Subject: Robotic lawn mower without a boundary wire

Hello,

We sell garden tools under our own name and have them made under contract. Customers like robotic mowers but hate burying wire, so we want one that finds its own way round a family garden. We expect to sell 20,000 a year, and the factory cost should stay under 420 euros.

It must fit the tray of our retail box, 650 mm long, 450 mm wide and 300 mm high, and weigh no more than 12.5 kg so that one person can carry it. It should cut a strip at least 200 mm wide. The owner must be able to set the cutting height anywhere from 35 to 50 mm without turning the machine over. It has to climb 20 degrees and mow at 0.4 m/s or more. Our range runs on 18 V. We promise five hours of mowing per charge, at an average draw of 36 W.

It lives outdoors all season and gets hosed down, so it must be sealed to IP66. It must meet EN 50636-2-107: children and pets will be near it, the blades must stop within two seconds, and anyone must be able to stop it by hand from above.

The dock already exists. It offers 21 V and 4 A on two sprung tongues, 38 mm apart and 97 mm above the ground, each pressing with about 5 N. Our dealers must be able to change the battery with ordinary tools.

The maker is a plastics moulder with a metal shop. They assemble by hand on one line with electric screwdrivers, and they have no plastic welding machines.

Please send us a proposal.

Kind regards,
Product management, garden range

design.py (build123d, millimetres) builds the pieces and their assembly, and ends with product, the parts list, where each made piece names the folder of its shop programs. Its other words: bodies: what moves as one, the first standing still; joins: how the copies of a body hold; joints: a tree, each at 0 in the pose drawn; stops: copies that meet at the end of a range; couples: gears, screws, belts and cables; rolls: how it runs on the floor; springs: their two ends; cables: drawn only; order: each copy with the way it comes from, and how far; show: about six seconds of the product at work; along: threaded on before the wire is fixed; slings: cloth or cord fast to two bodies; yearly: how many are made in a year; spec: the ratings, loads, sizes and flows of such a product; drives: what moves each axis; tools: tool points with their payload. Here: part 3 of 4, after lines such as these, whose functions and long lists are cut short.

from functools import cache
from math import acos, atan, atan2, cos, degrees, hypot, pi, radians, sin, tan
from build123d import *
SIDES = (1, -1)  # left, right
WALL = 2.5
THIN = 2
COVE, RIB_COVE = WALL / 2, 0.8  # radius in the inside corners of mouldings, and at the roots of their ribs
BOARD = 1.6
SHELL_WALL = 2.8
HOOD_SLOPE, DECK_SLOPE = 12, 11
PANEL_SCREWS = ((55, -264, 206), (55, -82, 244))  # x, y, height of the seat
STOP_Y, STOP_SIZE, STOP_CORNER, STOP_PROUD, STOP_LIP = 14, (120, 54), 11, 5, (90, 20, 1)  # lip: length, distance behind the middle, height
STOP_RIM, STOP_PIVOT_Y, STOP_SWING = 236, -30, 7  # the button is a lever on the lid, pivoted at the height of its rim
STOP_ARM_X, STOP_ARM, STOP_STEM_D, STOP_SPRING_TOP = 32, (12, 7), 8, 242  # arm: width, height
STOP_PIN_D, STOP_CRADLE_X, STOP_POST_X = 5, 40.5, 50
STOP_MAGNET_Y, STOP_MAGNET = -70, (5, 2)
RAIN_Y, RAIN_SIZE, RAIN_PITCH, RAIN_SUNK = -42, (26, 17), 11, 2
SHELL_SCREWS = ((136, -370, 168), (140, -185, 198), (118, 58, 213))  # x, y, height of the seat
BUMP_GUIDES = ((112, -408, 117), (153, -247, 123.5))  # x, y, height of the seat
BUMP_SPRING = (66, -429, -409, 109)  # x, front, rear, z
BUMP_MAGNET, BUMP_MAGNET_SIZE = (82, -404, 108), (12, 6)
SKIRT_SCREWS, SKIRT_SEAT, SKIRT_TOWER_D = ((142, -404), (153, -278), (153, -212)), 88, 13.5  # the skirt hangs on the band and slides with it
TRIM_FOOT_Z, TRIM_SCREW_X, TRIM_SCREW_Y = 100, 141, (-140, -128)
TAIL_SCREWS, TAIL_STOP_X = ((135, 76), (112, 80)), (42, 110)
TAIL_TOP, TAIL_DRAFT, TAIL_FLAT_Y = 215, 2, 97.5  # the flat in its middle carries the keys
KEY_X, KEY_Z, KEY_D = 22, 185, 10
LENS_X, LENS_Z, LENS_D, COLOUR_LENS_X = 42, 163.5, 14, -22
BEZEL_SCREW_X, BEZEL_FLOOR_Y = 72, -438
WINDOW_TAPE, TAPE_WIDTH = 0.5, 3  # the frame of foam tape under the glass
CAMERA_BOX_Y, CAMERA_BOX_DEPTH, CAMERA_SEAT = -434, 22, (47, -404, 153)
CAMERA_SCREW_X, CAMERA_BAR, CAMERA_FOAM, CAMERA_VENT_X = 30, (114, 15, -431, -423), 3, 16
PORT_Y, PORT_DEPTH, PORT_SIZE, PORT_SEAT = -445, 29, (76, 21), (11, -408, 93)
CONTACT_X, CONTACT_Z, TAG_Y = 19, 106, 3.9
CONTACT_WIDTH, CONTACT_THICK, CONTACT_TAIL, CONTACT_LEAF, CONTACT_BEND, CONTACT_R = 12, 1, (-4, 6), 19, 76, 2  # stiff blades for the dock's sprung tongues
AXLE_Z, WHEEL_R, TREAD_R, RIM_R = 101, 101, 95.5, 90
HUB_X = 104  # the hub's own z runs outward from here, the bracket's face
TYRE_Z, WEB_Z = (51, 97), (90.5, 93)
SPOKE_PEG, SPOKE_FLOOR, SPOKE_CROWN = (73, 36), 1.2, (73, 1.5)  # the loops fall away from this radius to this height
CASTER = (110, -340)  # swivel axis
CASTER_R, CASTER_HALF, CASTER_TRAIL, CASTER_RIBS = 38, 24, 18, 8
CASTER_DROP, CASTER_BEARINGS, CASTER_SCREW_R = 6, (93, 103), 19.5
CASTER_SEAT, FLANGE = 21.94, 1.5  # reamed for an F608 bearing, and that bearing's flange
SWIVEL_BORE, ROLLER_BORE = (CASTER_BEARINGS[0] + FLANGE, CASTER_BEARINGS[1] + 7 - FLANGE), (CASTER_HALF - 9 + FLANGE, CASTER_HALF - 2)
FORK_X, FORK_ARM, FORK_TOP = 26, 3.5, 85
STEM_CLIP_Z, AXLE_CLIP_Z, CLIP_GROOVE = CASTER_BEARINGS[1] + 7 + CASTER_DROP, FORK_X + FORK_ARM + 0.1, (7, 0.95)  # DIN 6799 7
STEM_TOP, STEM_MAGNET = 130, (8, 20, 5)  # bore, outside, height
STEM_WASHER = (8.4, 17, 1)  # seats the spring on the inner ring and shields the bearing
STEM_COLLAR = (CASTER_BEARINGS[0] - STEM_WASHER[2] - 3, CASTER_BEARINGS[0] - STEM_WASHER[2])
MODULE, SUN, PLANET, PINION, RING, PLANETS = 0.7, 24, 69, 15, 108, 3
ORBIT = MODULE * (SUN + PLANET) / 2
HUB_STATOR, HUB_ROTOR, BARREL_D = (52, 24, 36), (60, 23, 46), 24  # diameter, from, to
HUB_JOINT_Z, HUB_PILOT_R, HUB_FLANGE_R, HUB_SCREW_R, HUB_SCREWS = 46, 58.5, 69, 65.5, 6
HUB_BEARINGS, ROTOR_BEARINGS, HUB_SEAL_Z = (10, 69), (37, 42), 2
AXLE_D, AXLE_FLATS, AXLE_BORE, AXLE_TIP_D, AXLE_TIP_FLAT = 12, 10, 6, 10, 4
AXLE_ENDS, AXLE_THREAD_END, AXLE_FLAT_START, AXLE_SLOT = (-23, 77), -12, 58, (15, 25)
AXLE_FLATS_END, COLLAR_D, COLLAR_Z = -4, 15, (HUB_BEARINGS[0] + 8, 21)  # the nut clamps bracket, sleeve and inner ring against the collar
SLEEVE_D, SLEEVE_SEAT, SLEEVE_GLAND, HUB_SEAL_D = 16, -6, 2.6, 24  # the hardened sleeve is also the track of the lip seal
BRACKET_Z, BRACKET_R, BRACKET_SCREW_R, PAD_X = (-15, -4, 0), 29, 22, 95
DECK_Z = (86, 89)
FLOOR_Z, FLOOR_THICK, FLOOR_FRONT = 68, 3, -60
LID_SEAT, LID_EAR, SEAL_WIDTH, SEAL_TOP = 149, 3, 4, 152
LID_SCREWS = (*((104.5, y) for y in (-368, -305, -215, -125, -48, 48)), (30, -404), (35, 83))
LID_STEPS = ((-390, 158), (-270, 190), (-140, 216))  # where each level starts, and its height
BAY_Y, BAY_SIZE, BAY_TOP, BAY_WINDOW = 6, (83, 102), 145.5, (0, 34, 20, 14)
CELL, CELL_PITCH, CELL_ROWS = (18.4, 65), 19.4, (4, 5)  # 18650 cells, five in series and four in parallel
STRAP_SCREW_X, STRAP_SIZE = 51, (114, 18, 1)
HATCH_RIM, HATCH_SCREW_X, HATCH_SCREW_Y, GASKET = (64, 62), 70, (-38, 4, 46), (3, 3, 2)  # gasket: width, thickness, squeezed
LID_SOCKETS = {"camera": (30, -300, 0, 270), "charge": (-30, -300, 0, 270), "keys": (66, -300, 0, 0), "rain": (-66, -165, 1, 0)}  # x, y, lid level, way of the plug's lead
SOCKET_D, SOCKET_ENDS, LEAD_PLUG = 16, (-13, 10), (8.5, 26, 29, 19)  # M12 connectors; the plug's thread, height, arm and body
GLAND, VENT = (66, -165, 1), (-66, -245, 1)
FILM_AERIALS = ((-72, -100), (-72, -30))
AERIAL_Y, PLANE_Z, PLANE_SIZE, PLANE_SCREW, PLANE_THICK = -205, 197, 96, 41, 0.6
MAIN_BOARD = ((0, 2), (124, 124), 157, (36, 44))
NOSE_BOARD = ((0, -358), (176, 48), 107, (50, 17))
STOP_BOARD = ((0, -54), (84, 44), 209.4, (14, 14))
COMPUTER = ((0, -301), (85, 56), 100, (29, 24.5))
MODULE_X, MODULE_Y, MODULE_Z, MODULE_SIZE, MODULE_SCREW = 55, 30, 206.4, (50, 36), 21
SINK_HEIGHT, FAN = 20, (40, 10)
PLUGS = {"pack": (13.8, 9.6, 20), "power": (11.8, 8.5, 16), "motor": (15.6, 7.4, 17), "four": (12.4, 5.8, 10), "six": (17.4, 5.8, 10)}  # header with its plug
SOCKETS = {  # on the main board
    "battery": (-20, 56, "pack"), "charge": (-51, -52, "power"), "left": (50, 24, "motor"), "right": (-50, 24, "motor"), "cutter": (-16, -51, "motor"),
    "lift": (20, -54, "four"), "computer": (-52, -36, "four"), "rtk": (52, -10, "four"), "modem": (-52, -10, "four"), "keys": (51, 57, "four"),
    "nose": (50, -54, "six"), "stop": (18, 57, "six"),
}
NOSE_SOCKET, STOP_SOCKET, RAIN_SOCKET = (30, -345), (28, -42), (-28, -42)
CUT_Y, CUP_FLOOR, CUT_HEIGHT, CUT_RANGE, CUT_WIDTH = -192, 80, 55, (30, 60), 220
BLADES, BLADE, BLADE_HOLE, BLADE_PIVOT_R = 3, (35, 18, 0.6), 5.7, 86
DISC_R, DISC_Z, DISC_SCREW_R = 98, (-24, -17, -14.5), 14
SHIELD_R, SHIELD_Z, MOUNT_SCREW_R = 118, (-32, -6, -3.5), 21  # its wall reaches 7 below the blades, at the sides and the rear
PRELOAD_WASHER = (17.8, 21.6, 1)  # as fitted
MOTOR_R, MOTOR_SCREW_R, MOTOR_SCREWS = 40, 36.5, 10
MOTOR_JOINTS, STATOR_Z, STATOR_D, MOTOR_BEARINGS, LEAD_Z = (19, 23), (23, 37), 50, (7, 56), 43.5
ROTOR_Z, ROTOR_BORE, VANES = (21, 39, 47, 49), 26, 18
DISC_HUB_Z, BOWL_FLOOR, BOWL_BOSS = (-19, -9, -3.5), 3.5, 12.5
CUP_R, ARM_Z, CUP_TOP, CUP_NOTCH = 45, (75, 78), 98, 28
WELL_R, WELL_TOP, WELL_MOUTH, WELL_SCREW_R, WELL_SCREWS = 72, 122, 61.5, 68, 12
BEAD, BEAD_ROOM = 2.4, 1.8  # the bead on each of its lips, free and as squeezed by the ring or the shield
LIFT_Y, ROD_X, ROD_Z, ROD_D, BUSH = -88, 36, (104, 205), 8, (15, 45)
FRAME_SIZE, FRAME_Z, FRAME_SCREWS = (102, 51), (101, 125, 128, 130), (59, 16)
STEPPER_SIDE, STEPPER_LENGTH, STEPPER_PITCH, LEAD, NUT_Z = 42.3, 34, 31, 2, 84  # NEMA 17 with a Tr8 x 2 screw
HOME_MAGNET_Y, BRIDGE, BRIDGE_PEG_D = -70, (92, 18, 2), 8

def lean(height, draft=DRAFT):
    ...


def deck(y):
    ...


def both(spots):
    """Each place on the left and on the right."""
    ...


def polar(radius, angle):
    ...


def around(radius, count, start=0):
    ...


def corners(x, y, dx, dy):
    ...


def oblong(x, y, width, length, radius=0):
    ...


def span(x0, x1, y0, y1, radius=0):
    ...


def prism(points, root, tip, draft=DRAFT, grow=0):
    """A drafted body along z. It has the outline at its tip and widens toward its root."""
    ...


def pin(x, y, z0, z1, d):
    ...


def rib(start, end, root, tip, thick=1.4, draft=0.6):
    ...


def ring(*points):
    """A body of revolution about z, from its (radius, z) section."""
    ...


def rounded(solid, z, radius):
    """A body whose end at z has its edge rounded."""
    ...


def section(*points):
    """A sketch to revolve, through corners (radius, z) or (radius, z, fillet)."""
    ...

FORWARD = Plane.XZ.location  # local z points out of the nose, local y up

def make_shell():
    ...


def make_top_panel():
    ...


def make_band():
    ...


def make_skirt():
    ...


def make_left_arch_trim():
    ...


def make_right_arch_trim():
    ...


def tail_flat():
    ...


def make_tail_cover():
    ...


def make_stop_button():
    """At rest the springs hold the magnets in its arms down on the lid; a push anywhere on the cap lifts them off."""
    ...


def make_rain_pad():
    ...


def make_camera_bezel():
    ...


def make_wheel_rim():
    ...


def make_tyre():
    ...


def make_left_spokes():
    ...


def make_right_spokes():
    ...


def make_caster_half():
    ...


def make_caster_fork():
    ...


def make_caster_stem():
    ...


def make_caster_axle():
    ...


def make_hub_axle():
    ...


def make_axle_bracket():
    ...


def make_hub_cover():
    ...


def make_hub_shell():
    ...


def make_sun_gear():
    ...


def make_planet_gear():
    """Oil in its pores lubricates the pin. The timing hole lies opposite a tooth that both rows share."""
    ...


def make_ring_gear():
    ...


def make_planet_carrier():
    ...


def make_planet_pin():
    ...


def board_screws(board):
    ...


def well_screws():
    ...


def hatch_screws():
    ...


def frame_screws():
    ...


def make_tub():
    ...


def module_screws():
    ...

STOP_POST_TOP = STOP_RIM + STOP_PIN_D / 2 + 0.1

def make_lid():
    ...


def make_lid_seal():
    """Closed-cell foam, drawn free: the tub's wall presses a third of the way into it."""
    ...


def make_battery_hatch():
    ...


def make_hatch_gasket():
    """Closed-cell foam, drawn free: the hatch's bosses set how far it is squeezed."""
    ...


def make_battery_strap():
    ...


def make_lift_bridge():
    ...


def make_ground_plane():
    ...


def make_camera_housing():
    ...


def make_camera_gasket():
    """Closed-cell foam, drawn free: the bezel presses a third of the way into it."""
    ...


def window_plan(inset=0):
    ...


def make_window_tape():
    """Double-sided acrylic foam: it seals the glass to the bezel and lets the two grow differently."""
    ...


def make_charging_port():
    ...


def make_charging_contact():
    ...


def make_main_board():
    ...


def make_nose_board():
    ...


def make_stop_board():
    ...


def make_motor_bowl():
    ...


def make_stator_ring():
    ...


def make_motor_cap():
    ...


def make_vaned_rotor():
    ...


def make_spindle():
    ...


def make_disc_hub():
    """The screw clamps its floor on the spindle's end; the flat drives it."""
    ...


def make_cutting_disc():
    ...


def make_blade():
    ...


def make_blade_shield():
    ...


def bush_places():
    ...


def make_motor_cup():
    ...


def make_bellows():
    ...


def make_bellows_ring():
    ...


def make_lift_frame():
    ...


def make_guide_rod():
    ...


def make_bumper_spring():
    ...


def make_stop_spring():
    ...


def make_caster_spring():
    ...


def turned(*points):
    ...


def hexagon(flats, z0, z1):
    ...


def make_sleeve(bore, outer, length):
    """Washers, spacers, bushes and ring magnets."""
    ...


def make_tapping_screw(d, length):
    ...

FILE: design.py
def make_button_screw(d, length):
    head, high, key = {3: (5.7, 1.65, 2), 4: (7.6, 2.2, 2.5), 5: (9.5, 2.75, 3)}[d]
    with BuildPart() as screw:
        revolve(section((0, -length), (0.39 * d, -length), (d / 2, 0.12 * d - length), (d / 2, 0), (head / 2, 0), (head / 2, 0.2 * high), (0.4 * head, 0.65 * high), (0.24 * head, high), (0, high)), Axis.Z)
        add(hexagon(key, 0.4 * high, high), mode=Mode.SUBTRACT)
    return screw.part


def make_blade_screw():
    shoulder = BLADE[2] + 0.4
    with BuildPart() as screw:
        revolve(section((0, -shoulder - 6), (2, -shoulder - 6), (2, -shoulder), (2.75, -shoulder), (2.75, 0), (5, 0), (5, 0.8), (3.5, 2), (0, 2)), Axis.Z)
        add(hexagon(2.5, 0.5, 2), mode=Mode.SUBTRACT)
    return screw.part


def make_nut(d, flats, high):
    with BuildPart() as nut:
        add(hexagon(flats, 0, high))
        Hole(d / 2)
    return nut.part


def make_e_clip():
    with BuildPart() as clip:
        add(make_sleeve(7, 14, 0.9))
        add(prism([(0, -2.9), (2.2, -2.9), (8, -4.2), (8, 4.2), (2.2, 2.9), (0, 2.9)], 0, 0.9, 0), mode=Mode.SUBTRACT)
    return clip.part


def raceway(bore, outer, width, play=0):
    """Where a bearing's two rings meet; the balls and seals are drawn with the outer ring."""
    r, ball = (bore + 0.32 * (outer - bore)) / 2 + play, width / 4
    return [(r, width / 2 - ball), (r - 0.6, width / 2 - ball / 2), (r - 0.6, width / 2 + ball / 2), (r, width / 2 + ball)]


def make_inner_ring(bore, outer, width):
    race = raceway(bore, outer, width)
    return turned((bore / 2, 0), (race[0][0], 0), *race, (race[0][0], width), (bore / 2, width))


def make_outer_ring(bore, outer, width, flange=0):
    race, land, r = raceway(bore, outer, width, 0.05), (outer - 0.3 * (outer - bore)) / 2, outer / 2
    rim = [(r, width - flange), (r + flange, width - flange)] if flange else []
    return turned((race[0][0], 0.3), (land, 0.3), (land, 0), (r, 0), *rim, (r + flange, width), (land, width), (land, width - 0.3), (race[0][0], width - 0.3), *race[::-1])


def make_o_ring(bore, cord):
    with BuildPart() as part:
        Torus((bore + cord) / 2, cord / 2)
    return part.part


def make_shaft_seal(shaft, outer, width):
    r, big = shaft / 2, outer / 2
    return turned((r + 0.6, 0), (big, 0), (big, width), (big - 1.2, width), (big - 1.2, 1.5), (r + 2, 1.5), (r + 2, width - 1), (r + 0.6, width - 1), (r, width - 2), (r, width - 2.6), (r + 0.6, width - 3.2))


def make_magnet(d, length):
    return turned((0, 0), (d / 2, 0), (d / 2, length), (0, length))


def make_hub_stator():
    d, low, high = HUB_STATOR
    with BuildPart() as stator:
        add([pin(0, 0, low, high, d), pin(0, 0, COLLAR_Z[1], low, 16.5)])
        with Locations((0, 0, (low + high) / 2)):
            with PolarLocations(d / 2, 12):
                Box(6, 2, high - low, mode=Mode.SUBTRACT)
        add([pin(0, 0, 0, high, AXLE_D), prism(span(-2.6, 2.6, 0, 9), COLLAR_Z[1], low, 0)], mode=Mode.SUBTRACT)
    return stator.part


def make_hub_coils():
    d, low, high = HUB_STATOR
    with BuildPart() as coils:
        for root, tip in ((low, low - 3), (high, high + 3)):
            with PolarLocations(0, 12, 15):
                add(prism([(14.5, -3), (23, -5.2), (23, 5.2), (14.5, 3)], root, tip, 15, -0.8))
            add(ring((14, root), (15, root), (15, (root + tip) / 2), (14, (root + tip) / 2)))
    return coils.part


def make_hub_rotor():
    d, low, high = HUB_ROTOR
    r, gap = d / 2, HUB_STATOR[0] / 2 + 0.5
    with BuildPart() as rotor:
        revolve(section((r - 1.5, low), (r, low), (r, high), (BARREL_D / 2, high), (BARREL_D / 2, high - 5), (BARREL_D / 2 + 1.5, high - 5), (BARREL_D / 2 + 1.5, high - 1.5),
                        (r - 1.5, high - 1.5)), Axis.Z)
        with PolarLocations(0, 14):
            add(prism(span(gap, r - 1.4, -4.5, 4.5), *HUB_STATOR[1:], 0))
    return rotor.part


def make_cutter_stator():
    low, high = STATOR_Z
    with BuildPart() as stator:
        revolve(section((17.5, low), (STATOR_D / 2, low), (STATOR_D / 2, high), (17.5, high)), Axis.Z)
        with Locations((0, 0, (low + high) / 2)):
            with PolarLocations(17.5, 18):
                Box(2.4, 1.2, high - low, mode=Mode.SUBTRACT)
    return stator.part


def make_cutter_coils():
    with BuildPart() as coils:
        for z, way in zip(STATOR_Z, (-1, 1)):
            revolve(section((18.8, z), (23.4, z), (23.4, z + 2.8 * way), (22.2, z + 4 * way), (20, z + 4 * way), (18.8, z + 2.8 * way)), Axis.Z)
            with Locations((0, 0, z + 4 * way)):
                with PolarLocations(21, 18):
                    Box(7, 0.8, 6, mode=Mode.SUBTRACT)
    return coils.part


def make_cutter_magnets():
    low, high = ROTOR_Z[:2]
    with BuildPart() as rotor:
        revolve(section((ROTOR_BORE / 2, low), (16.9, low), (16.9, high), (ROTOR_BORE / 2, high)), Axis.Z)
        with Locations((0, 0, (low + high) / 2)):
            with PolarLocations(16.9, 20):
                Box(4, 0.5, high - low, mode=Mode.SUBTRACT)
    return rotor.part


def make_lift_motor():
    with BuildPart() as motor:
        Box(STEPPER_SIDE, STEPPER_SIDE, STEPPER_LENGTH, align=(Align.CENTER, Align.CENTER, Align.MAX))
        chamfer(motor.edges().filter_by(Axis.Z), 4.5)
        add(pin(0, 0, 0, 2, 22))
        add([pin(0, 0, -7, 2, 8.2)] + [pin(x, y, -4.5, 0, 3) for x, y in corners(0, 0, STEPPER_PITCH / 2, STEPPER_PITCH / 2)], mode=Mode.SUBTRACT)
        add(prism(span(STEPPER_SIDE / 2 - 5, STEPPER_SIDE, -8, 8), 3 - STEPPER_LENGTH, 8 - STEPPER_LENGTH, 0), mode=Mode.SUBTRACT)  # socket
    return motor.part


def make_lead_screw():
    return turned((0, -6.8), (4, -6.8), (4, 69), (3.2, 70), (0, 70))


def make_lead_nut():
    with BuildPart() as nut:
        revolve(section((4.05, -10), (5.1, -10), (5.1, 0), (11, 0), (11, 3.5), (5.1, 3.5), (5.1, 5), (4.05, 5)), Axis.Z)
        add([pin(x, y, 0, 3.5, 3.5) for x, y in around(8, 4)], mode=Mode.SUBTRACT)
    return nut.part


def cell_places():
    across_count, along_count = CELL_ROWS
    return [((i - (across_count - 1) / 2) * CELL_PITCH, (k - (along_count - 1) / 2) * CELL_PITCH) for k in range(along_count) for i in range(across_count)]


def make_pack_cage():
    width, length, top = BAY_SIZE[0] - 0.6, BAY_SIZE[1] - 0.6, BAY_TOP - FLOOR_Z
    with BuildPart() as cage:
        add(rounded(prism(oblong(0, 0, width, length, 4), 0, top, 0), top, COVE))
        add([prism(oblong(0, 0, width + 2, length - 24), 12, CELL[1] - 8, 0), prism(oblong(0, 0, width - 24, length + 2), 12, CELL[1] - 8, 0),
             prism(oblong(0, 0, width - 4, length - 4, 3), CELL[1] + 4, top, 0)], mode=Mode.SUBTRACT)
        add([pin(x, y, 2, 2 + CELL[1], CELL[0] + 0.2) for x, y in cell_places()], mode=Mode.SUBTRACT)
    return cage.part


def make_pack_ribbon():
    """A loop of webbing under the pack, lying flat inside the hatch."""
    with BuildPart() as ribbon:
        add(prism(oblong(0, -1.8, 70, 3.6, 1.5), -8, 8, 0).moved(FORWARD))
        add(prism(oblong(0, -1.8, 70, 3.6, 1.5), -8, 8, 0, -0.6).moved(FORWARD), mode=Mode.SUBTRACT)
    return ribbon.part


def make_cell():
    r, length = CELL[0] / 2, CELL[1]
    return turned((0, 0), (r, 0), (r, length - 1.2), (3.3, length - 1.2), (3.3, length), (0, length))


def module(size, holes, *parts):
    """A bought board with its screw holes and its larger parts (x, y, width, length, height)."""
    with BuildPart() as board:
        add(prism(oblong(0, 0, *size, 2), 0, BOARD, 0))
        add([prism(oblong(x, y, width, length), BOARD, BOARD + height, 0) for x, y, width, length, height in parts])
        for x, y in holes:
            add(pin(x, y, 0, BOARD, 3.2), mode=Mode.SUBTRACT)
    return board.part


def make_protection_board():
    return module((70, 80), [], (0, BAY_WINDOW[1] - BAY_Y, 12, 8, 4), *((x, -15, 10, 9, 2.5) for x in (-22, -8, 8, 22)), (0, 6, 8, 8, 1.5))


def make_vision_computer():
    return module(COMPUTER[1], corners(0, 0, *COMPUTER[3]), (-35, 8, 9, 16, 8), (-35, -12, 9, 14, 8), (35, 0, 10, 30, 5))


def make_heat_spreader():
    with BuildPart() as sink:
        add(prism(oblong(0, 0, 48, 40), 0, 5, 0))
        add([prism(oblong(x, 0, 1.6, 40), 5, SINK_HEIGHT, 0) for x in range(-22, 23, 4)])
    return sink.part


def make_computer_fan():
    """Frame and impeller are drawn as one"""
    side, depth = FAN
    with BuildPart() as fan:
        add(prism(oblong(0, 0, side, side, 3), 0, depth, 0))
        add(pin(0, 0, 0, depth, side - 2.6), mode=Mode.SUBTRACT)
        add([pin(0, 0, 0, depth - 1, 21), *(rib((0, 0), place, 0, 2, 2, 0) for place in around(side / 2 - 0.8, 3))])
        add([rib(polar(9.5, k * 360 / 7), polar(17.5, k * 360 / 7 + 25), 3, depth - 1.5, 0.8, 0) for k in range(7)])
    return fan.part


def make_radio_module():
    return module(MODULE_SIZE, both([(MODULE_SCREW, 0)]), (0, -2, 24, 18, 2.5), (0, 13, 12, 5, 6), (0, -15, 4, 4, 2))


def make_film_aerial():
    with BuildPart() as aerial:
        add(prism(oblong(0, 0, 14, 50, 1), 0, 0.6, 0))
    return aerial.part


def make_satellite_aerial():
    with BuildPart() as aerial:
        add(prism(oblong(0, 0, 44, 44, 6), 0, 12, 6))
    return aerial.part


def make_stereo_camera():
    length, height, front, back = CAMERA_BAR
    with BuildPart() as camera:
        add(prism(oblong(0, 0, length, height, 7), -back, -front, 0))
        for x, d in ((LENS_X, LENS_D), (-LENS_X, LENS_D), (COLOUR_LENS_X, LENS_D / 2)):
            add(pin(x, 0, -front, -BEZEL_FLOOR_Y - 0.2, d))
            add(pin(x, 0, -BEZEL_FLOOR_Y - 1.2, -BEZEL_FLOOR_Y, 0.6 * d), mode=Mode.SUBTRACT)
        add([pin(side * CAMERA_SCREW_X, 0, -back, -front, 3.2) for side in SIDES], mode=Mode.SUBTRACT)
    return camera.part


def make_lens():
    return turned((0, 0), (0.3 * LENS_D, 0), (0.3 * LENS_D, 0.6), (0.15 * LENS_D, 1), (0, 1.1))


def make_camera_window():
    with BuildPart() as window:
        add(prism(window_plan(), 0, 1, 0))
    return window.part


def make_cable_gland():
    with BuildPart() as gland:
        revolve(section((0, -8), (6, -8), (6, 5.5), (8.3, 5.5), (8.3, 16), (6, 22), (0, 22)), Axis.Z)
        add(hexagon(15, 0, 3.5))
        add(pin(0, 0, -8, 22, 5), mode=Mode.SUBTRACT)
    return gland.part


def make_vent():
    with BuildPart() as vent:
        revolve(section((0, -8), (6, -8), (6, 3), (8, 3), (8, 6), (6.5, 7), (0, 7)), Axis.Z)
        add(hexagon(17, 0, 3))
        add(ring((6, 0), (8, 0), (8, 1.15), (6, 1.15)), mode=Mode.SUBTRACT)
    return vent.part


def make_vent_patch():
    return turned((0, 0), (5, 0), (5, 0.4), (0, 0.4))


def make_grommet(panel, bore):
    return turned((bore / 2, -1.5), (4.5, -1.5), (4.5, 0), (3, 0), (3, panel), (4.5, panel), (4.5, panel + 1.5), (bore / 2, panel + 1.5))


def make_lid_socket():
    """The flange, with its own seal, lies under the roof."""
    (tail, face), r = SOCKET_ENDS, SOCKET_D / 2
    return turned((0, tail), (3.5, tail), (3.5, tail + 4), (r, tail + 4), (r, -3), (r + 2, -3), (r + 2, 0), (r, 0), (r, face - 0.4), (r - 0.4, face), (6, face), (6, 1), (0, 1))


def make_lead_plug():
    thread, height, arm, d = LEAD_PLUG
    with BuildPart() as plug:
        revolve(section((0, 0), (5.6, 0), (6, 0.4), (6, thread), (10, thread), (10, 14), (d / 2, 14), (d / 2, height + d / 2, 6), (0, height + d / 2)), Axis.Z)
        add(pin(0, height, 0, arm, d - 2).moved(Plane.YZ.location))
    return plug.part


def make_key():
    r = KEY_D / 2
    return turned((0, -16), (r - 1.5, -16), (r - 1.5, -12), (r, -12), (r, 0), (r + 1, 0), (r + 1, 1.5), (r - 1, 1.5), (r - 1.3, 3), (0, 3.3))


def make_plug(kind):
    width, length, height = PLUGS[kind]
    with BuildPart() as plug:
        add([prism(oblong(0, 0, width, length), 0, 0.65 * height, 0), prism(oblong(0, 0, width - 1.6, length - 1.4), 0, height, 0)])
        add(prism(oblong(0, 0.5 - length / 2, 3.5, 1), 0, height - 1, 0))  # key and latch
    return plug.part


def make_ring_terminal():
    with BuildPart() as tag:
        add([pin(0, 0, 0, 0.6, 6.5), prism(span(-1.8, 1.8, 0, TAG_Y + 0.3), 0, 0.6, 0), prism(span(-1.8, 1.8, TAG_Y - 0.3, TAG_Y + 0.3), 0, 6, 0)])
        Hole(1.6)
    return tag.part


def make_insert():
    return turned((2, -6), (2.5, -6), (2.5, 0), (2, 0))


# ---------------------------------------------------------------- Assembly

FLIP = Rot(Y=180)  # a screw that goes in from below, or toward a frame's +z
HUBS = [Plane((side * HUB_X, 0, AXLE_Z), x_dir=(0, side, 0), z_dir=(side, 0, 0)).location for side in SIDES]
SWIVELS = [Pos(x, y) for x, y in both([CASTER])]
CASTER_AXLES = [Plane((x, y + CASTER_TRAIL, CASTER_R), x_dir=(0, 0, 1), z_dir=(x, 0, 0)).location for x, y in both([CASTER])]
CUTTER, LIFT = Pos(0, CUT_Y, CUP_FLOOR), Pos(0, LIFT_Y)
RAIN = Pos(0, RAIN_Y, deck(RAIN_Y)) * Rot(X=-DECK_SLOPE) * Pos(Z=-RAIN_SUNK)
PORT_BACK = -PORT_Y - PORT_DEPTH
KEY_Y = TAIL_FLAT_Y - lean(TAIL_TOP - KEY_Z, TAIL_DRAFT)
LID_ROOF = LID_STEPS[2][1] - WALL
PACK_BOARD_Z = FLOOR_Z + CELL[1] + 4


def on_lid(name):
    """The frame of a socket, on the underside of the roof; its x points along the plug's lead."""
    x, y, level, turn = LID_SOCKETS[name]
    return Pos(x, y, LID_STEPS[level][1] - WALL) * Rot(Z=turn)


def at(places, z):
    return [Pos(x, y, z) for x, y in places]


def sockets(kind):
    return at([(x, y) for x, y, plug in SOCKETS.values() if plug == kind], MAIN_BOARD[2] + BOARD)


if __name__ == "__main__":
    screw_4, screw_3, short_3 = make_tapping_screw(3.9, 13), make_tapping_screw(2.9, 9.5), make_tapping_screw(2.9, 6.5)
    m3x6, m3x8, m4x10 = make_button_screw(3, 6), make_button_screw(3, 8), make_button_screw(4, 10)
    inner_608, outer_608, insert, magnet = make_inner_ring(8, 22, 7), make_outer_ring(8, 22, 7), make_insert(), make_magnet(8, 3)
    wide_washer, nut_3, tag, e_clip = make_sleeve(4.3, 12, 1), make_nut(3, 5.5, 2.4), make_ring_terminal(), make_e_clip()
    planet, half, cell, blade = make_planet_gear(), make_caster_half(), make_cell(), make_blade()
    rim, tyre, hub_shell, hub_cover, fork = make_wheel_rim(), make_tyre(), make_hub_shell(), make_hub_cover(), make_caster_fork()
    sun, ring_gear, hub_stator, hub_coils, hub_rotor = make_sun_gear(), make_ring_gear(), make_hub_stator(), make_hub_coils(), make_hub_rotor()
    orbits = [hub * Rot(Z=k * 360 / PLANETS) * Pos(ORBIT, 0) for hub in HUBS for k in range(PLANETS)]
    bolts = [hub * Pos(x, y) for hub in HUBS for x, y in around(BRACKET_SCREW_R, 4, 45)]
    flanged_608, swivel_seats = make_outer_ring(8, 22, 7, FLANGE), [swivel * seat for swivel in SWIVELS for seat in (Pos(Z=CASTER_BEARINGS[0] + 7) * FLIP, Pos(Z=CASTER_BEARINGS[1]))]
    halves = [axle * turn for axle in CASTER_AXLES for turn in (Rot(), FLIP)]
    pivots = [Pos(0, CUT_Y, CUT_HEIGHT) * Rot(Z=k * 360 / BLADES) * Pos(BLADE_PIVOT_R, 0) for k in range(BLADES)]
    lid_holes = [Pos(x, y, LID_STEPS[level][1]) for x, y, level in (GLAND, VENT)]
    keys = [Plane((side * KEY_X, KEY_Y, KEY_Z), x_dir=(1, 0, 0), z_dir=tail_flat().z_dir).location for side in SIDES]
    poles = [FORWARD * Pos(side * CONTACT_X, CONTACT_Z, PORT_BACK) for side in SIDES]
    electrodes = [RAIN * Pos(side * RAIN_PITCH / 2, 0) for side in SIDES]
    stems, keepers, rods = both([(STOP_ARM_X, STOP_Y)]), both([(STOP_POST_X, STOP_PIVOT_Y)]), both([(ROD_X, LIFT_Y)])
    spring_x, _, spring_y, spring_z = BUMP_SPRING

    assembly = Compound(children=[
        make_tub(),  # Tub-1
        make_lid(),  # Lid-1
        Pos(Z=LID_SEAT) * make_lid_seal(),  # Lid seal-1
        *[place * screw_4 for place in at(both(LID_SCREWS), LID_SEAT + LID_EAR)],  # Lid screw
        lid_holes[0] * make_cable_gland(),  # Cable gland-1
        lid_holes[-1] * make_vent(),  # Vent-1
        lid_holes[-1] * Pos(Z=0.575) * make_o_ring(12, 1.5),  # Vent O-ring-1
        *[place * Pos(Z=-WALL - 5) * make_nut(12, 15, 5) for place in lid_holes],  # Gland nut
        *[on_lid(name) * make_lid_socket() for name in LID_SOCKETS],  # Lid socket
        *[on_lid(name) * Pos(Z=WALL) * make_nut(SOCKET_D, 19, 3) for name in LID_SOCKETS],  # Socket nut
        *[on_lid(name) * Pos(Z=SOCKET_ENDS[1] - LEAD_PLUG[0]) * make_lead_plug() for name in LID_SOCKETS],  # Lead plug

        make_shell(),  # Shell-1
        *[Pos(x, y, z - WALL) * FLIP * screw_4 for x, y, z in both(SHELL_SCREWS)],  # Shell screw
        make_top_panel(),  # Top panel-1
        *[Pos(x, y, z - SHELL_WALL) * FLIP * screw_3 for x, y, z in both(PANEL_SCREWS)],  # Panel screw
        make_skirt(),  # Skirt-1
        *[place * FLIP * screw_4 for place in at(both(SKIRT_SCREWS), SKIRT_SEAT - WALL)],  # Skirt screw
        make_left_arch_trim(),  # Left arch trim-1
        make_right_arch_trim(),  # Right arch trim-1
        *[place * screw_4 for place in at(both((TRIM_SCREW_X, y) for y in TRIM_SCREW_Y), TRIM_FOOT_Z - 1 + WALL + 0.02)],  # Trim screw
        make_tail_cover(),  # Tail cover-1
        *[place * screw_4 for place in at(both(TAIL_SCREWS), DECK_Z[1] + WALL)],  # Tail screw

        make_band(),  # Bumper band-1
        *[Pos(side * spring_x, spring_y, spring_z) * FORWARD * make_bumper_spring() for side in SIDES],  # Bumper spring
        *[Pos(place) * make_magnet(*BUMP_MAGNET_SIZE) for place in both([BUMP_MAGNET])],  # Bumper magnet
        *[Pos(x, y, z + WALL + 0.3) * wide_washer for x, y, z in both(BUMP_GUIDES)],  # Guide washer
        *[Pos(x, y, z + WALL + 1.3) * screw_4 for x, y, z in both(BUMP_GUIDES)],  # Guide screw

        make_stop_button(),  # Stop button-1
        *[place * make_stop_spring() for place in at(stems, LID_STEPS[2][1])],  # Stop spring
        *[place * make_sleeve(3.2, 15, 1) for place in at(keepers, STOP_POST_TOP)],  # Stop washer
        *[place * screw_3 for place in at(keepers, STOP_POST_TOP + 1)],  # Stop screw
        *[Pos(side * STOP_ARM_X, STOP_MAGNET_Y, LID_STEPS[2][1] + 0.2) * make_magnet(*STOP_MAGNET) for side in SIDES],  # Stop magnet
        RAIN * make_rain_pad(),  # Rain pad-1
        *[place * Pos(Z=RAIN_SUNK) * m3x6 for place in electrodes],  # Rain electrode
        *[place * FLIP * tag for place in electrodes],  # Rain terminal
        *[place * Pos(Z=-0.6) * FLIP * nut_3 for place in electrodes],  # Rain nut

        make_camera_housing(),  # Camera housing-1
        *[Pos(x, y, z + WALL + 0.04) * screw_4 for x, y, z in both([CAMERA_SEAT])],  # Housing screw
        FORWARD * Pos(0, LENS_Z) * make_stereo_camera(),  # Stereo camera-1
        *[FORWARD * Pos(side * LENS_X, LENS_Z, -BEZEL_FLOOR_Y - 1.2) * make_lens() for side in SIDES],  # Camera lens
        *[FORWARD * Pos(side * CAMERA_SCREW_X, LENS_Z, -CAMERA_BAR[2]) * make_tapping_screw(2.9, 16) for side in SIDES],  # Camera screw
        FORWARD * Pos(0, LENS_Z, -CAMERA_BOX_Y - CAMERA_BOX_DEPTH) * make_grommet(THIN, 4),  # Camera grommet-1
        FORWARD * Pos(CAMERA_VENT_X, LENS_Z, -CAMERA_BOX_Y - CAMERA_BOX_DEPTH) * FLIP * make_vent_patch(),  # Camera vent-1
        FORWARD * Pos(Z=-CAMERA_BOX_Y) * make_camera_gasket(),  # Camera gasket-1
        make_camera_bezel(),  # Camera bezel-1
        FORWARD * Pos(0, LENS_Z, -BEZEL_FLOOR_Y) * make_window_tape(),  # Window tape-1
        FORWARD * Pos(0, LENS_Z, WINDOW_TAPE - BEZEL_FLOOR_Y) * make_camera_window(),  # Camera window-1
        *[FORWARD * Pos(side * BEZEL_SCREW_X, LENS_Z, WALL - CAMERA_BOX_Y) * screw_3 for side in SIDES],  # Bezel screw

        make_charging_port(),  # Charging port-1
        *[Pos(x, y, z + WALL + 0.04) * screw_3 for x, y, z in both([PORT_SEAT])],  # Port screw
        *[place * Pos(Z=THIN) * make_charging_contact() for place in poles],  # Charging contact
        *[place * Pos(Z=THIN + CONTACT_THICK) * m3x8 for place in poles],  # Contact screw
        *[place * FLIP * tag for place in poles],  # Contact terminal
        *[place * Pos(Z=-0.6) * FLIP * make_sleeve(3.2, 7, 0.5) for place in poles],  # Contact washer
        *[place * Pos(Z=-1.1) * FLIP * nut_3 for place in poles],  # Contact nut

        *[hub * make_axle_bracket() for hub in HUBS],  # Axle bracket
        *[hub * Pos(Z=BRACKET_Z[1] + 0.75) * make_o_ring(24, 2) for hub in HUBS],  # Bracket O-ring
        *[place * Pos(Z=BRACKET_Z[1]) * insert for place in bolts],  # Bracket insert
        *[place * Pos(Z=BRACKET_Z[2]) * m4x10 for place in bolts],  # Bracket screw
        *[hub * Pos(Z=BRACKET_Z[2] - SLEEVE_GLAND + 1.1) * make_o_ring(SLEEVE_D, 2) for hub in HUBS],  # Axle O-ring
        *[hub * Pos(Z=SLEEVE_SEAT) * make_sleeve(AXLE_D, SLEEVE_D, HUB_BEARINGS[0] - SLEEVE_SEAT) for hub in HUBS],  # Axle sleeve
        *[hub * make_hub_axle() for hub in HUBS],  # Hub axle
        *[hub * Pos(Z=BRACKET_Z[0]) * FLIP * make_nut(AXLE_D, 18, 6) for hub in HUBS],  # Axle nut
        *[hub * hub_stator for hub in HUBS],  # Hub stator
        *[hub * hub_coils for hub in HUBS],  # Hub windings
        *[hub * hub_rotor for hub in HUBS],  # Hub rotor
        *[hub * sun for hub in HUBS],  # Sun gear
        *[hub * Pos(Z=z) * make_inner_ring(10, 19, 5) for hub in HUBS for z in ROTOR_BEARINGS],  # Rotor bearing inner ring
        *[hub * Pos(Z=z) * make_outer_ring(10, 19, 5) for hub in HUBS for z in ROTOR_BEARINGS],  # Rotor bearing outer ring
        *[hub * make_planet_carrier() for hub in HUBS],  # Planet carrier
        *[place * planet for place in orbits],  # Planet gear
        *[place * make_planet_pin() for place in orbits],  # Planet pin
        *[hub * ring_gear for hub in HUBS],  # Ring gear
        *[hub * hub_cover for hub in HUBS],  # Hub cover
        *[hub * Pos(Z=HUB_SEAL_Z + 7) * FLIP * make_shaft_seal(SLEEVE_D, HUB_SEAL_D, 7) for hub in HUBS],  # Hub seal
        *[hub * Pos(Z=HUB_BEARINGS[0]) * make_inner_ring(12, 28, 8) for hub in HUBS],  # Cover bearing inner ring

        *[hub * Pos(Z=HUB_BEARINGS[0]) * make_outer_ring(12, 28, 8) for hub in HUBS],  # Cover bearing outer ring
        *[hub * hub_shell for hub in HUBS],  # Hub shell
        *[hub * Pos(Z=HUB_BEARINGS[1]) * make_inner_ring(10, 26, 8) for hub in HUBS],  # Hub bearing inner ring
        *[hub * Pos(Z=HUB_BEARINGS[1]) * make_outer_ring(10, 26, 8) for hub in HUBS],  # Hub bearing outer ring
        *[hub * Pos(Z=HUB_JOINT_Z + 0.575) * make_o_ring(120, 1.5) for hub in HUBS],  # Hub O-ring
        *[hub * place * FLIP * m3x8 for hub in HUBS for place in at(around(HUB_SCREW_R, HUB_SCREWS), HUB_JOINT_Z - 3)],  # Hub screw
        *[hub * rim for hub in HUBS],  # Wheel rim
        *[hub * tyre for hub in HUBS],  # Tyre
        HUBS[0] * Pos(Z=WEB_Z[1]) * make_left_spokes(),  # Left spokes-1
        HUBS[1] * Pos(Z=WEB_Z[1]) * make_right_spokes(),  # Right spokes-1
        *[hub * Pos(Z=WEB_Z[1] + SPOKE_FLOOR) * make_button_screw(5, 10) for hub in HUBS],  # Wheel screw

        *[place * inner_608 for place in swivel_seats],  # Swivel bearing inner ring
        *[place * flanged_608 for place in swivel_seats],  # Swivel bearing outer ring
        *[swivel * fork for swivel in SWIVELS],  # Caster fork
        *[swivel * make_caster_stem() for swivel in SWIVELS],  # Caster stem
        *[swivel * Pos(Z=FORK_TOP) * make_caster_spring() for swivel in SWIVELS],  # Caster spring
        *[swivel * Pos(Z=STEM_COLLAR[1]) * make_sleeve(*STEM_WASHER) for swivel in SWIVELS],  # Stem washer
        *[swivel * Pos(Z=STEM_CLIP_Z) * Rot(Z=90) * e_clip for swivel in SWIVELS],  # Stem clip
        *[swivel * Pos(Z=STEM_TOP - STEM_MAGNET[2]) * make_sleeve(*STEM_MAGNET) for swivel in SWIVELS],  # Stem magnet
        *[place * half for place in halves],  # Caster half
        *[place * hole * screw_3 for place in halves for hole in at(around(CASTER_SCREW_R, 2, 135), WALL)],  # Caster screw
        *[place * Pos(Z=ROLLER_BORE[0]) * inner_608 for place in halves],  # Caster bearing inner ring
        *[place * Pos(Z=ROLLER_BORE[0]) * flanged_608 for place in halves],  # Caster bearing outer ring
        *[axle * Pos(Z=-ROLLER_BORE[0]) * make_sleeve(8.2, 11, 2 * ROLLER_BORE[0]) for axle in CASTER_AXLES],  # Caster spacer
        *[place * Pos(Z=ROLLER_BORE[0] + 7) * make_sleeve(8.2, 11, 2.4) for place in halves],  # Caster sleeve
        *[axle * make_caster_axle() for axle in CASTER_AXLES],  # Caster axle
        *[axle * Pos(Z=AXLE_CLIP_Z + 0.02) * e_clip for axle in CASTER_AXLES],  # Axle clip

        LIFT * make_lift_frame(),  # Lift frame-1
        *[place * screw_4 for place in at(frame_screws(), FRAME_Z[0] + WALL)],  # Frame screw
        LIFT * Pos(Z=FRAME_Z[1]) * make_lift_motor(),  # Lift motor-1
        LIFT * Pos(Z=FRAME_Z[1]) * make_lead_screw(),  # Lead screw-1
        *[place * m3x6 for place in at(corners(0, LIFT_Y, STEPPER_PITCH / 2, STEPPER_PITCH / 2), FRAME_Z[2])],  # Lift motor screw
        *[place * make_guide_rod() for place in at(rods, ROD_Z[0])],  # Guide rod
        *[place * FLIP * m4x10 for place in at(rods, ROD_Z[0] - WALL)],  # Rod screw
        LIFT * Pos(Z=ROD_Z[1]) * make_lift_bridge(),  # Lift bridge-1
        *[place * m4x10 for place in at(rods, ROD_Z[1] + BRIDGE[2])],  # Bridge screw
        CUTTER * make_bellows(),  # Bellows-1
        Pos(0, CUT_Y, WELL_TOP) * make_bellows_ring(),  # Bellows ring-1
        *[place * make_tapping_screw(2.9, 13) for place in at(well_screws(), WELL_TOP + BEAD_ROOM + WALL)],  # Ring screw
        CUTTER * make_motor_cup(),  # Motor cup-1
        *[CUTTER * place * make_sleeve(ROD_D + 0.02, *BUSH) for place in at(bush_places(), ARM_Z[0])],  # Ball bush
        Pos(0, HOME_MAGNET_Y, CUP_FLOOR + ARM_Z[1]) * magnet,  # Home magnet-1
        LIFT * Pos(Z=CUP_FLOOR + NUT_Z) * make_lead_nut(),  # Lead nut-1
        *[Pos(side * 8, LIFT_Y, CUP_FLOOR + NUT_Z + 3.5) * screw_3 for side in SIDES],  # Nut screw
        CUTTER * make_blade_shield(),  # Blade shield-1
        *[CUTTER * place * FLIP * make_button_screw(4, 12) for place in at(around(MOUNT_SCREW_R, 4, 45), SHIELD_Z[1])],  # Shield screw

        CUTTER * make_motor_bowl(),  # Motor bowl-1
        CUTTER * Pos(Z=0.575) * make_o_ring(51, 1.5),  # Bowl O-ring-1
        CUTTER * Pos(Z=5) * FLIP * make_shaft_seal(8, 18, 5),  # Spindle seal-1
        CUTTER * make_stator_ring(),  # Stator ring-1
        CUTTER * make_cutter_stator(),  # Cutter stator-1
        CUTTER * make_cutter_coils(),  # Cutter windings-1
        CUTTER * make_spindle(),  # Spindle-1
        CUTTER * make_vaned_rotor(),  # Vaned rotor-1
        CUTTER * make_cutter_magnets(),  # Cutter magnets-1
        *[CUTTER * Pos(Z=z) * inner_608 for z in MOTOR_BEARINGS],  # Spindle bearing inner ring
        *[CUTTER * Pos(Z=z) * outer_608 for z in MOTOR_BEARINGS],  # Spindle bearing outer ring
        CUTTER * Pos(Z=MOTOR_BEARINGS[1] + 7) * make_sleeve(*PRELOAD_WASHER),  # Preload washer-1
        CUTTER * Pos(Z=MOTOR_JOINTS[1] - 0.575) * make_o_ring(63, 1.5),  # Cap O-ring-1
        CUTTER * make_motor_cap(),  # Motor cap-1
        CUTTER * FORWARD * Pos(0, LEAD_Z, -32.7) * make_grommet(3, 4.2),  # Motor grommet-1
        *[CUTTER * place * make_button_screw(3, 12) for place in at(around(MOTOR_SCREW_R, MOTOR_SCREWS), MOTOR_JOINTS[1] + 4)],  # Cap screw
        CUTTER * make_disc_hub(),  # Disc hub-1
        CUTTER * Pos(Z=DISC_HUB_Z[0]) * FLIP * m4x10,  # Spindle screw-1
        CUTTER * make_cutting_disc(),  # Cutting disc-1
        *[CUTTER * place * FLIP * make_button_screw(4, 8) for place in at(around(DISC_SCREW_R, 3, 60), DISC_Z[1])],  # Disc screw
        *[place * Pos(Z=1) * FLIP * insert for place in pivots],  # Blade insert
        *[place * Pos(Z=0.1) * blade for place in pivots],  # Blade
        *[place * FLIP * make_blade_screw() for place in pivots],  # Blade screw

        Pos(0, BAY_Y, FLOOR_Z) * make_pack_cage(),  # Pack cage-1
        *[Pos(x, BAY_Y + y, FLOOR_Z + 2) * cell for x, y in cell_places()],  # Pack cell
        Pos(0, BAY_Y, PACK_BOARD_Z) * make_protection_board(),  # Pack board-1
        Pos(0, BAY_Y + 28, FLOOR_Z) * make_pack_ribbon(),  # Pack ribbon-1
        Pos(0, BAY_Y, FLOOR_Z - STRAP_SIZE[2]) * make_battery_strap(),  # Battery strap-1
        *[Pos(side * STRAP_SCREW_X, BAY_Y, FLOOR_Z - STRAP_SIZE[2]) * FLIP * screw_4 for side in SIDES],  # Strap screw
        make_battery_hatch(),  # Battery hatch-1
        Pos(Z=FLOOR_Z - GASKET[2]) * make_hatch_gasket(),  # Hatch gasket-1
        *[place * FLIP * insert for place in at(hatch_screws(), FLOOR_Z)],  # Hatch insert
        *[place * FLIP * m4x10 for place in at(hatch_screws(), FLOOR_Z - GASKET[2] - WALL)],  # Hatch screw
        *[place * make_key() for place in keys],  # Key
        *[place * Pos(Z=-WALL) * FLIP * make_nut(KEY_D, 13, 2) for place in keys],  # Key nut

        Pos(*MAIN_BOARD[0], MAIN_BOARD[2]) * make_main_board(),  # Main board-1
        *[place * screw_3 for place in at(board_screws(MAIN_BOARD), MAIN_BOARD[2] + BOARD)],  # Main board screw
        sockets("pack")[0] * make_plug("pack"),  # Pack plug-1
        *[place * make_plug("power") for place in sockets("power")],  # Power plug
        *[place * make_plug("motor") for place in sockets("motor")],  # Motor plug
        *[place * make_plug("four") for place in sockets("four")],  # Signal plug
        *[place * make_plug("six") for place in sockets("six")],  # Sensor plug
        Pos(*NOSE_BOARD[0], NOSE_BOARD[2]) * make_nose_board(),  # Nose board-1
        *[place * screw_3 for place in at(board_screws(NOSE_BOARD), NOSE_BOARD[2] + BOARD)],  # Nose board screw
        Pos(*NOSE_SOCKET, NOSE_BOARD[2] + BOARD) * make_plug("six"),  # Nose plug-1
        Pos(*STOP_BOARD[0], STOP_BOARD[2]) * make_stop_board(),  # Stop board-1
        *[place * FLIP * screw_3 for place in at(board_screws(STOP_BOARD), STOP_BOARD[2])],  # Stop board screw
        Pos(*STOP_SOCKET, STOP_BOARD[2]) * FLIP * make_plug("six"),  # Stop plug-1
        Pos(*RAIN_SOCKET, STOP_BOARD[2]) * FLIP * make_plug("four"),  # Rain plug-1
        Pos(*COMPUTER[0], COMPUTER[2]) * make_vision_computer(),  # Vision computer-1
        Pos(*COMPUTER[0], COMPUTER[2] + BOARD) * make_heat_spreader(),  # Heat spreader-1
        Pos(*COMPUTER[0], COMPUTER[2] + BOARD + SINK_HEIGHT) * make_computer_fan(),  # Computer fan-1
        *[place * screw_3 for place in at(board_screws(COMPUTER), COMPUTER[2] + BOARD)],  # Computer screw
        Pos(MODULE_X, MODULE_Y, MODULE_Z + BOARD) * FLIP * make_radio_module(),  # RTK receiver-1
        Pos(-MODULE_X, MODULE_Y, MODULE_Z + BOARD) * FLIP * make_radio_module(),  # Radio module-1
        *[place * FLIP * screw_3 for place in at(module_screws(), MODULE_Z)],  # Module screw
        *[place * FLIP * make_film_aerial() for place in at(FILM_AERIALS, LID_ROOF)],  # Film aerial
        Pos(0, AERIAL_Y, PLANE_Z) * make_ground_plane(),  # Ground plane-1
        *[place * short_3 for place in at(corners(0, AERIAL_Y, PLANE_SCREW, PLANE_SCREW), PLANE_Z + PLANE_THICK)],  # Plane screw
        Pos(0, AERIAL_Y, PLANE_Z + PLANE_THICK) * make_satellite_aerial(),  # Satellite aerial-1
    ])


# ---------------------------------------------------------------- Product

X, Y, Z = Vector(1, 0, 0), Vector(0, 1, 0), Vector(0, 0, 1)
HANDS = ("left", "right")
GREY, BLACK = "#5c5d63 plastic", "#19191b plastic"
SCREW_4, SCREW_3, SHORT_3 = "TAPPING 3.9x13", "TAPPING 2.9x9.5", "TAPPING 2.9x6.5"
HUB_MOTOR = "frameless outrunner motor 60 x 12, 18 V 25 W, 0.16 N m at 1000 rpm, Hall sensors"
CUTTER_MOTOR = "frameless brushless motor 50 x 14, bore 26, 18 V 50 W, 0.16 N m at 3000 rpm, Hall sensors"
STEPPER = "lead screw stepper motor 17 x 34, Tr8 x 2, 70 long, 1 A"
PACK = "lithium-ion battery pack 18 V 14 Ah, 5S4P 18650, with protection board, thermistor and pull ribbon"
CAMERA = "stereo and colour camera module, USB 5 V 2 W"
COMPUTER_UNIT = "vision computer module 85 x 56 with heat sink and 40 mm fan, 5 V 6 W"


def xyz(vector):
    return [round(v, 3) + 0 for v in vector]


def copies(name, count, group=0):
    """The names of count copies; group 1 gives those that follow, on the right side."""
    return [f"{name}-{group * count + k + 1}" for k in range(count)]


def each(group, *names):
    return [f"{name}-{group + 1}" for name in names]


def rings(name, number):
    return [f"{name} inner ring-{number}", f"{name} outer ring-{number}"]


def made(folder, material, finish, **more):
    return {"folder": folder, "material": material, "finish": finish, **more}


def unit(name, material, finish, grams, **more):
    return {"bought": name, "material": material, "finish": finish, "grams": grams, **more}


def threads(d, pitch, places, start, end, male=False):
    return [{"male": male, "d": d, "pitch": pitch, "from": [round(x, 3), round(y, 3), start], "to": [round(x, 3), round(y, 3), end]} for x, y in places]


CENTRE = [(0, 0)]
# Machine screws and nuts go in with thread locker, but for those of the hatch and the contacts
STANDARD = {
    SCREW_4: ("Lid screw", "Shell screw", "Skirt screw", "Trim screw", "Tail screw", "Guide screw", "Housing screw", "Frame screw", "Strap screw"),
    SCREW_3: ("Panel screw", "Stop screw", "Port screw", "Caster screw", "Nut screw", "Main board screw", "Nose board screw", "Computer screw", "Stop board screw", "Module screw"),
    SHORT_3: ("Plane screw",),
    "TAPPING 2.9x13": ("Ring screw",), "TAPPING 2.9x16": ("Camera screw",),
    "ISO7380 M3x6": ("Lift motor screw",), "ISO7380 M3x8": ("Contact screw", "Hub screw"), "ISO7380 M3x12": ("Cap screw",),
    "ISO7380 M4x8": ("Disc screw",), "ISO7380 M4x10": ("Rod screw", "Bridge screw", "Spindle screw", "Hatch screw", "Bracket screw"),
    "ISO7380 M4x12": ("Shield screw",), "ISO7380 M5x10": ("Wheel screw",),
    "ISO4032 M3": ("Rain nut", "Contact nut"), "ISO4035 M12x1.25": ("Axle nut",), "DIN137 M3": ("Contact washer",),
    "DIN6799 7": ("Stem clip", "Axle clip"), "INSERT M4x6": ("Blade insert", "Hatch insert", "Bracket insert"), "GLAND M12": ("Cable gland",),
    "MAGNET 5x2": ("Stop magnet",), "MAGNET 8x3": ("Home magnet",), "MAGNET 12x6": ("Bumper magnet",),
    "ORING 12x1.5": ("Vent O-ring",), "ORING 16x2": ("Axle O-ring",), "ORING 24x2": ("Bracket O-ring",),
    "ORING 51x1.5": ("Bowl O-ring",), "ORING 120x1.5": ("Hub O-ring",), "ORING 63x1.5": ("Cap O-ring",),
}
IN_THE_WET = {  # zinc flake on the screws that go into or bear on aluminium
    **dict.fromkeys(("Hatch screw", "Disc screw", "Spindle screw", "Contact screw", "Contact washer", "Contact nut", "Stem clip", "Axle clip"), {"finish": "stainless steel"}),
    **dict.fromkeys(("Hub screw", "Bracket screw", "Shield screw"), {"finish": "zinc flake"}),
}
BEARINGS = {  # type, bore x outside x width, grams of the inner and the outer ring
    **dict.fromkeys(("Swivel bearing", "Caster bearing"), ("F608-2RS, 8 x 22 x 7, flange 25 x 1.5", 4, 9)), "Spindle bearing": ("608-2RS, 8 x 22 x 7", 4, 8),
    "Rotor bearing": ("6800-2RS, 10 x 19 x 5", 2, 3.5), "Cover bearing": ("6001-2RS, 12 x 28 x 8", 7, 14), "Hub bearing": ("6000-2RS, 10 x 26 x 8", 6, 13),
}

PIECES = {
    "Tub": made("tub", "PA6-GF30", BLACK),
    "Lid": made("lid", "PA6-GF30", BLACK),
    "Lid seal": made("lid_seal", "foam", "black rubber"),
    "Shell": made("shell", "ASA", GREY),
    "Top panel": made("top_panel", "ASA", GREY),
    "Bumper band": made("band", "PC-ABS", GREY),
    "Skirt": made("skirt", "PP", BLACK),
    "Left arch trim": made("left_arch_trim", "ASA", BLACK),
    "Right arch trim": made("right_arch_trim", "ASA", BLACK),
    "Tail cover": made("tail_cover", "ASA", BLACK),
    "Stop button": made("stop_button", "ASA", "#d0201c plastic"),
    "Rain pad": made("rain_pad", "ASA", BLACK),
    "Bumper spring": made("bumper_spring", "stainless steel 304", "stainless steel"),
    "Stop spring": made("stop_spring", "stainless steel 304", "stainless steel"),
    "Caster spring": made("caster_spring", "stainless steel 304", "stainless steel"),
    "Camera housing": made("camera_housing", "ABS", BLACK),
    "Camera gasket": made("camera_gasket", "foam", "black rubber"),
    "Camera bezel": made("camera_bezel", "PC", BLACK),
    "Window tape": made("window_tape", "foam", "black rubber"),
    "Charging port": made("charging_port", "PC-ABS V0", BLACK),
    "Charging contact": made("charging_contact", "phosphor bronze", "nickel"),
    "Axle bracket": made("axle_bracket", "aluminium A380", "aluminium"),
    "Hub axle": made("hub_axle", "stainless steel 303", "stainless steel", threads=threads(AXLE_D, 1.25, CENTRE, AXLE_ENDS[0], AXLE_THREAD_END, True)),
    "Hub cover": made("hub_cover", "aluminium A380", "black paint"),
    "Hub shell": made("hub_shell", "aluminium A380", "black paint"),
    "Sun gear": made("sun_gear", "sintered steel", "steel"),
    "Planet gear": made("planet_gear", "sintered steel", "steel"),
    "Planet pin": made("planet_pin", "bolt steel 23MnB4", "steel"),
    "Planet carrier": made("planet_carrier", "sintered steel", "steel"),
    "Ring gear": made("ring_gear", "sintered steel", "steel"),
    "Wheel rim": made("wheel_rim", "PP", BLACK),
    "Tyre": made("tyre", "TPE", "black rubber"),
    "Left spokes": made("left_spokes", "ABS", "#b9babe paint"),
    "Right spokes": made("right_spokes", "ABS", "#b9babe paint"),
    "Caster fork": made("caster_fork", "PA6-GF30", BLACK),
    "Caster stem": made("caster_stem", "stainless steel 304", "stainless steel"),
    "Caster half": made("caster_half", "PA6", BLACK),
    "Caster axle": made("caster_axle", "stainless steel 304", "stainless steel"),
    "Lift frame": made("lift_frame", "PA6-GF30", BLACK),
    "Guide rod": made("guide_rod", "hardened shaft steel", "ground steel"),
    "Lift bridge": made("lift_bridge", "galvanised steel DX51D", "zinc steel"),
    "Bellows": made("bellows", "rubber EPDM", "black rubber"),
    "Bellows ring": made("bellows_ring", "PA6-GF30", BLACK),
    "Motor cup": made("motor_cup", "PA6-GF30", BLACK),
    "Blade shield": made("blade_shield", "PA6-GF30", BLACK),
    "Motor bowl": made("motor_bowl", "aluminium A380", "aluminium"),
    "Stator ring": made("stator_ring", "aluminium A380", "aluminium"),
    "Motor cap": made("motor_cap", "aluminium A380", "aluminium"),
    "Vaned rotor": made("vaned_rotor", "aluminium A380", "aluminium"),
    "Spindle": made("spindle", "stainless steel 420", "ground steel"),
    "Disc hub": made("disc_hub", "sintered stainless steel", "stainless steel"),
    "Cutting disc": made("cutting_disc", "PA6-GF30", BLACK),
    "Blade": made("blade", "stainless steel 420", "stainless steel"),
    "Battery strap": made("battery_strap", "galvanised steel DX51D", "zinc steel"),
    "Battery hatch": made("battery_hatch", "PA6-GF30", BLACK),
    "Hatch gasket": made("hatch_gasket", "foam", "black rubber"),
    "Ground plane": made("ground_plane", "galvanised steel DX51D", "zinc steel"),
    "Main board": made("main_board", "FR4", "green"),
    "Nose board": made("nose_board", "FR4", "green"),
    "Stop board": made("stop_board", "FR4", "green"),

    **{name: {"bought": size, **IN_THE_WET.get(name, {})} for size, names in STANDARD.items() for name in names},
    **{f"{name} {part} ring": unit(f"deep groove ball bearing {size}", "bearing steel", "ground steel", grams)
       for name, (size, *masses) in BEARINGS.items() for part, grams in zip(("inner", "outer"), masses)},
    **{name: unit("ring terminal M3, bent tag", "brass", "tin", 0.3) for name in ("Rain terminal", "Contact terminal")},
    **{name: unit("JST XH header and plug, 4 poles, 3 A", "PA6", "white plastic", 1) for name in ("Signal plug", "Rain plug")},
    **{name: unit("JST XH header and plug, 6 poles, 3 A", "PA6", "white plastic", 1.4) for name in ("Sensor plug", "Nose plug", "Stop plug")},
    "Pack plug": unit("Mini-Fit Jr header and plug, 6 poles, 9 A a pole, two poles a lead", "PA6", "white plastic", 5),
    "Lid socket": unit("circular connector M12, panel socket with leads, rear mount, IP67, 60 V, 4 A", "brass, nickel plated", "nickel", 20,
                       threads=threads(SOCKET_D, 1.5, CENTRE, 0, SOCKET_ENDS[1], True) + threads(12, 1, CENTRE, 1, SOCKET_ENDS[1])),
    "Socket nut": unit("panel nut M16 x 1.5", "brass", "nickel", 2.8, threads=threads(SOCKET_D, 1.5, CENTRE, 0, 3)),
    "Lead plug": unit("circular cable plug M12, angled, IP67, 60 V, 4 A", "PA6", BLACK, 23, threads=threads(12, 1, CENTRE, 0, LEAD_PLUG[0], True)),
    "Power plug": unit("JST VH header and plug, 3 poles, 10 A", "PA6", "white plastic", 3),
    "Motor plug": unit("Micro-Fit header and plug, 8 poles, 8.5 A", "PA6", BLACK, 3),
    "Bezel screw": {"bought": SCREW_3, "finish": "blackened steel"},
    "Rain electrode": {"bought": "ISO7380 M3x6", "finish": "stainless steel"},
    "Guide washer": unit("large washer ISO7093 M4, 12 x 1", "stainless steel 304", "stainless steel", 0.8),
    "Stop washer": unit("penny washer M3, 15 x 1", "stainless steel 304", "stainless steel", 1.3),
    "Stem washer": unit("shim washer M8, 17 x 1", "stainless steel 304", "stainless steel", 1.4),
    "Preload washer": unit("wave spring washer for a 608 bearing, 21.6 x 17.8 x 0.25, 2 high when free, 20 N at 1", "spring steel", "blackened steel", 0.25),
    "Axle sleeve": unit("inner ring IR 12 x 16 x 16, stainless, hardened and plunge-ground", "stainless steel 440C", "ground steel", 11),
    "Gland nut": unit("gland lock nut M12 x 1.5", "PA6", BLACK, 0.6, threads=threads(12, 1.5, CENTRE, 0, 5)),
    "Vent": unit("membrane vent plug M12 x 1.5, IP68", "PA6", BLACK, 2.5, threads=threads(12, 1.5, CENTRE, 0, -8, True)),
    "Key": unit("sealed push button 10 mm with panel gasket and potted leads, IP67, 24 V 0.1 A", "PA6", BLACK, 3, threads=threads(KEY_D, 0.75, CENTRE, 0, -12, True)),
    "Key nut": unit("panel nut M10 x 0.75", "brass", "nickel", 1.2, threads=threads(KEY_D, 0.75, CENTRE, 0, 2)),
    "Stereo camera": unit(CAMERA, "aluminium", BLACK, 34),
    "Camera lens": unit(CAMERA, "glass", "#e01818 plastic", 0.2),
    "Camera window": unit("coated glass window 119 x 17 x 1", "glass", "clear", 5),
    "Camera grommet": unit("sealing grommet for a 6 mm hole, 2 mm panel, bore 3.3 stretched over a 4 mm lead, IP67", "rubber", "black rubber", 0.3),
    "Camera vent": unit("self-adhesive membrane vent 10 mm on a polyester carrier, IP67", "polyester", "white plastic", 0.05),
    "Motor grommet": unit("rubber grommet for a 6 mm hole, 6 x 4, 3 mm panel", "rubber", "black rubber", 0.3),
    "Hub stator": unit(HUB_MOTOR, "laminated silicon steel", "steel", 165),
    "Hub windings": unit(HUB_MOTOR, "copper", "copper", 30),
    "Hub rotor": unit(HUB_MOTOR, "steel with neodymium magnets", "nickel", 95),
    "Hub seal": unit("rotary shaft seal 16 x 24 x 7, type AS with dust lip, greased, nbr", "rubber", "black rubber", 4),
    "Spindle seal": unit("rotary shaft seal 8 x 18 x 5, type AS with dust lip, greased, nbr", "rubber", "black rubber", 2.2),
    "Stem magnet": unit("ring magnet 20 x 8 x 5, magnetised along, neodymium", "neodymium magnet", "nickel", 9.9),
    "Caster spacer": unit("round spacer M8 x 33, bore 8.2, outside 11, aluminium", "aluminium", "aluminium", 3.8),
    "Caster sleeve": unit("round spacer M8 x 2.4, bore 8.2, outside 11, aluminium", "aluminium", "aluminium", 0.3),
    "Lift motor": unit(STEPPER, "laminated steel", "black paint", 214, threads=threads(3, 0.5, corners(0, 0, STEPPER_PITCH / 2, STEPPER_PITCH / 2), 0, -4.5)),
    "Lead screw": unit(STEPPER, "stainless steel 304", "stainless steel", 26),
    "Lead nut": unit(STEPPER, "brass", "brass", 14),
    "Ball bush": unit("linear ball bush 8 x 15 x 45, long, 431 N", "bearing steel", "ground steel", 31),
    "Cutter stator": unit(CUTTER_MOTOR, "laminated silicon steel", "steel", 69),
    "Cutter windings": unit(CUTTER_MOTOR, "copper, potted", "copper", 43),
    "Cutter magnets": unit(CUTTER_MOTOR, "steel ring with neodymium magnets", "nickel", 49),
    "Blade screw": unit("mower blade shoulder screw M4 x 6", "stainless steel 304", "stainless steel", 1.6, threads=threads(4, 0.7, CENTRE, -1, -7, True)),
    "Pack cage": unit(PACK, "PC-ABS V0", BLACK, 160),
    "Pack cell": unit(PACK, "steel can", "#2f7fb8 plastic", 49),
    "Pack board": unit(PACK, "FR4", "green", 35),
    "Pack ribbon": unit(PACK, "polyester webbing", "#d0201c plastic", 1.5),
    "Vision computer": unit(COMPUTER_UNIT, "FR4", "green", 42),
    "Heat spreader": unit(COMPUTER_UNIT, "aluminium", "aluminium", 57),
    "Computer fan": unit(COMPUTER_UNIT, "PBT-GF30", BLACK, 12),
    "RTK receiver": unit("RTK GNSS receiver module 50 x 36, 5 V 0.8 W", "FR4", "green", 14),
    "Radio module": unit("4G, Wi-Fi and Bluetooth module 50 x 36, 5 V 3 W", "FR4", "green", 15),
    "Film aerial": unit("self-adhesive film aerial 50 x 14", "polyimide", BLACK, 1),
    "Satellite aerial": unit("active GNSS patch aerial 44 x 44, potted, IP67, self-adhesive", "ceramic", "white plastic", 55),
}
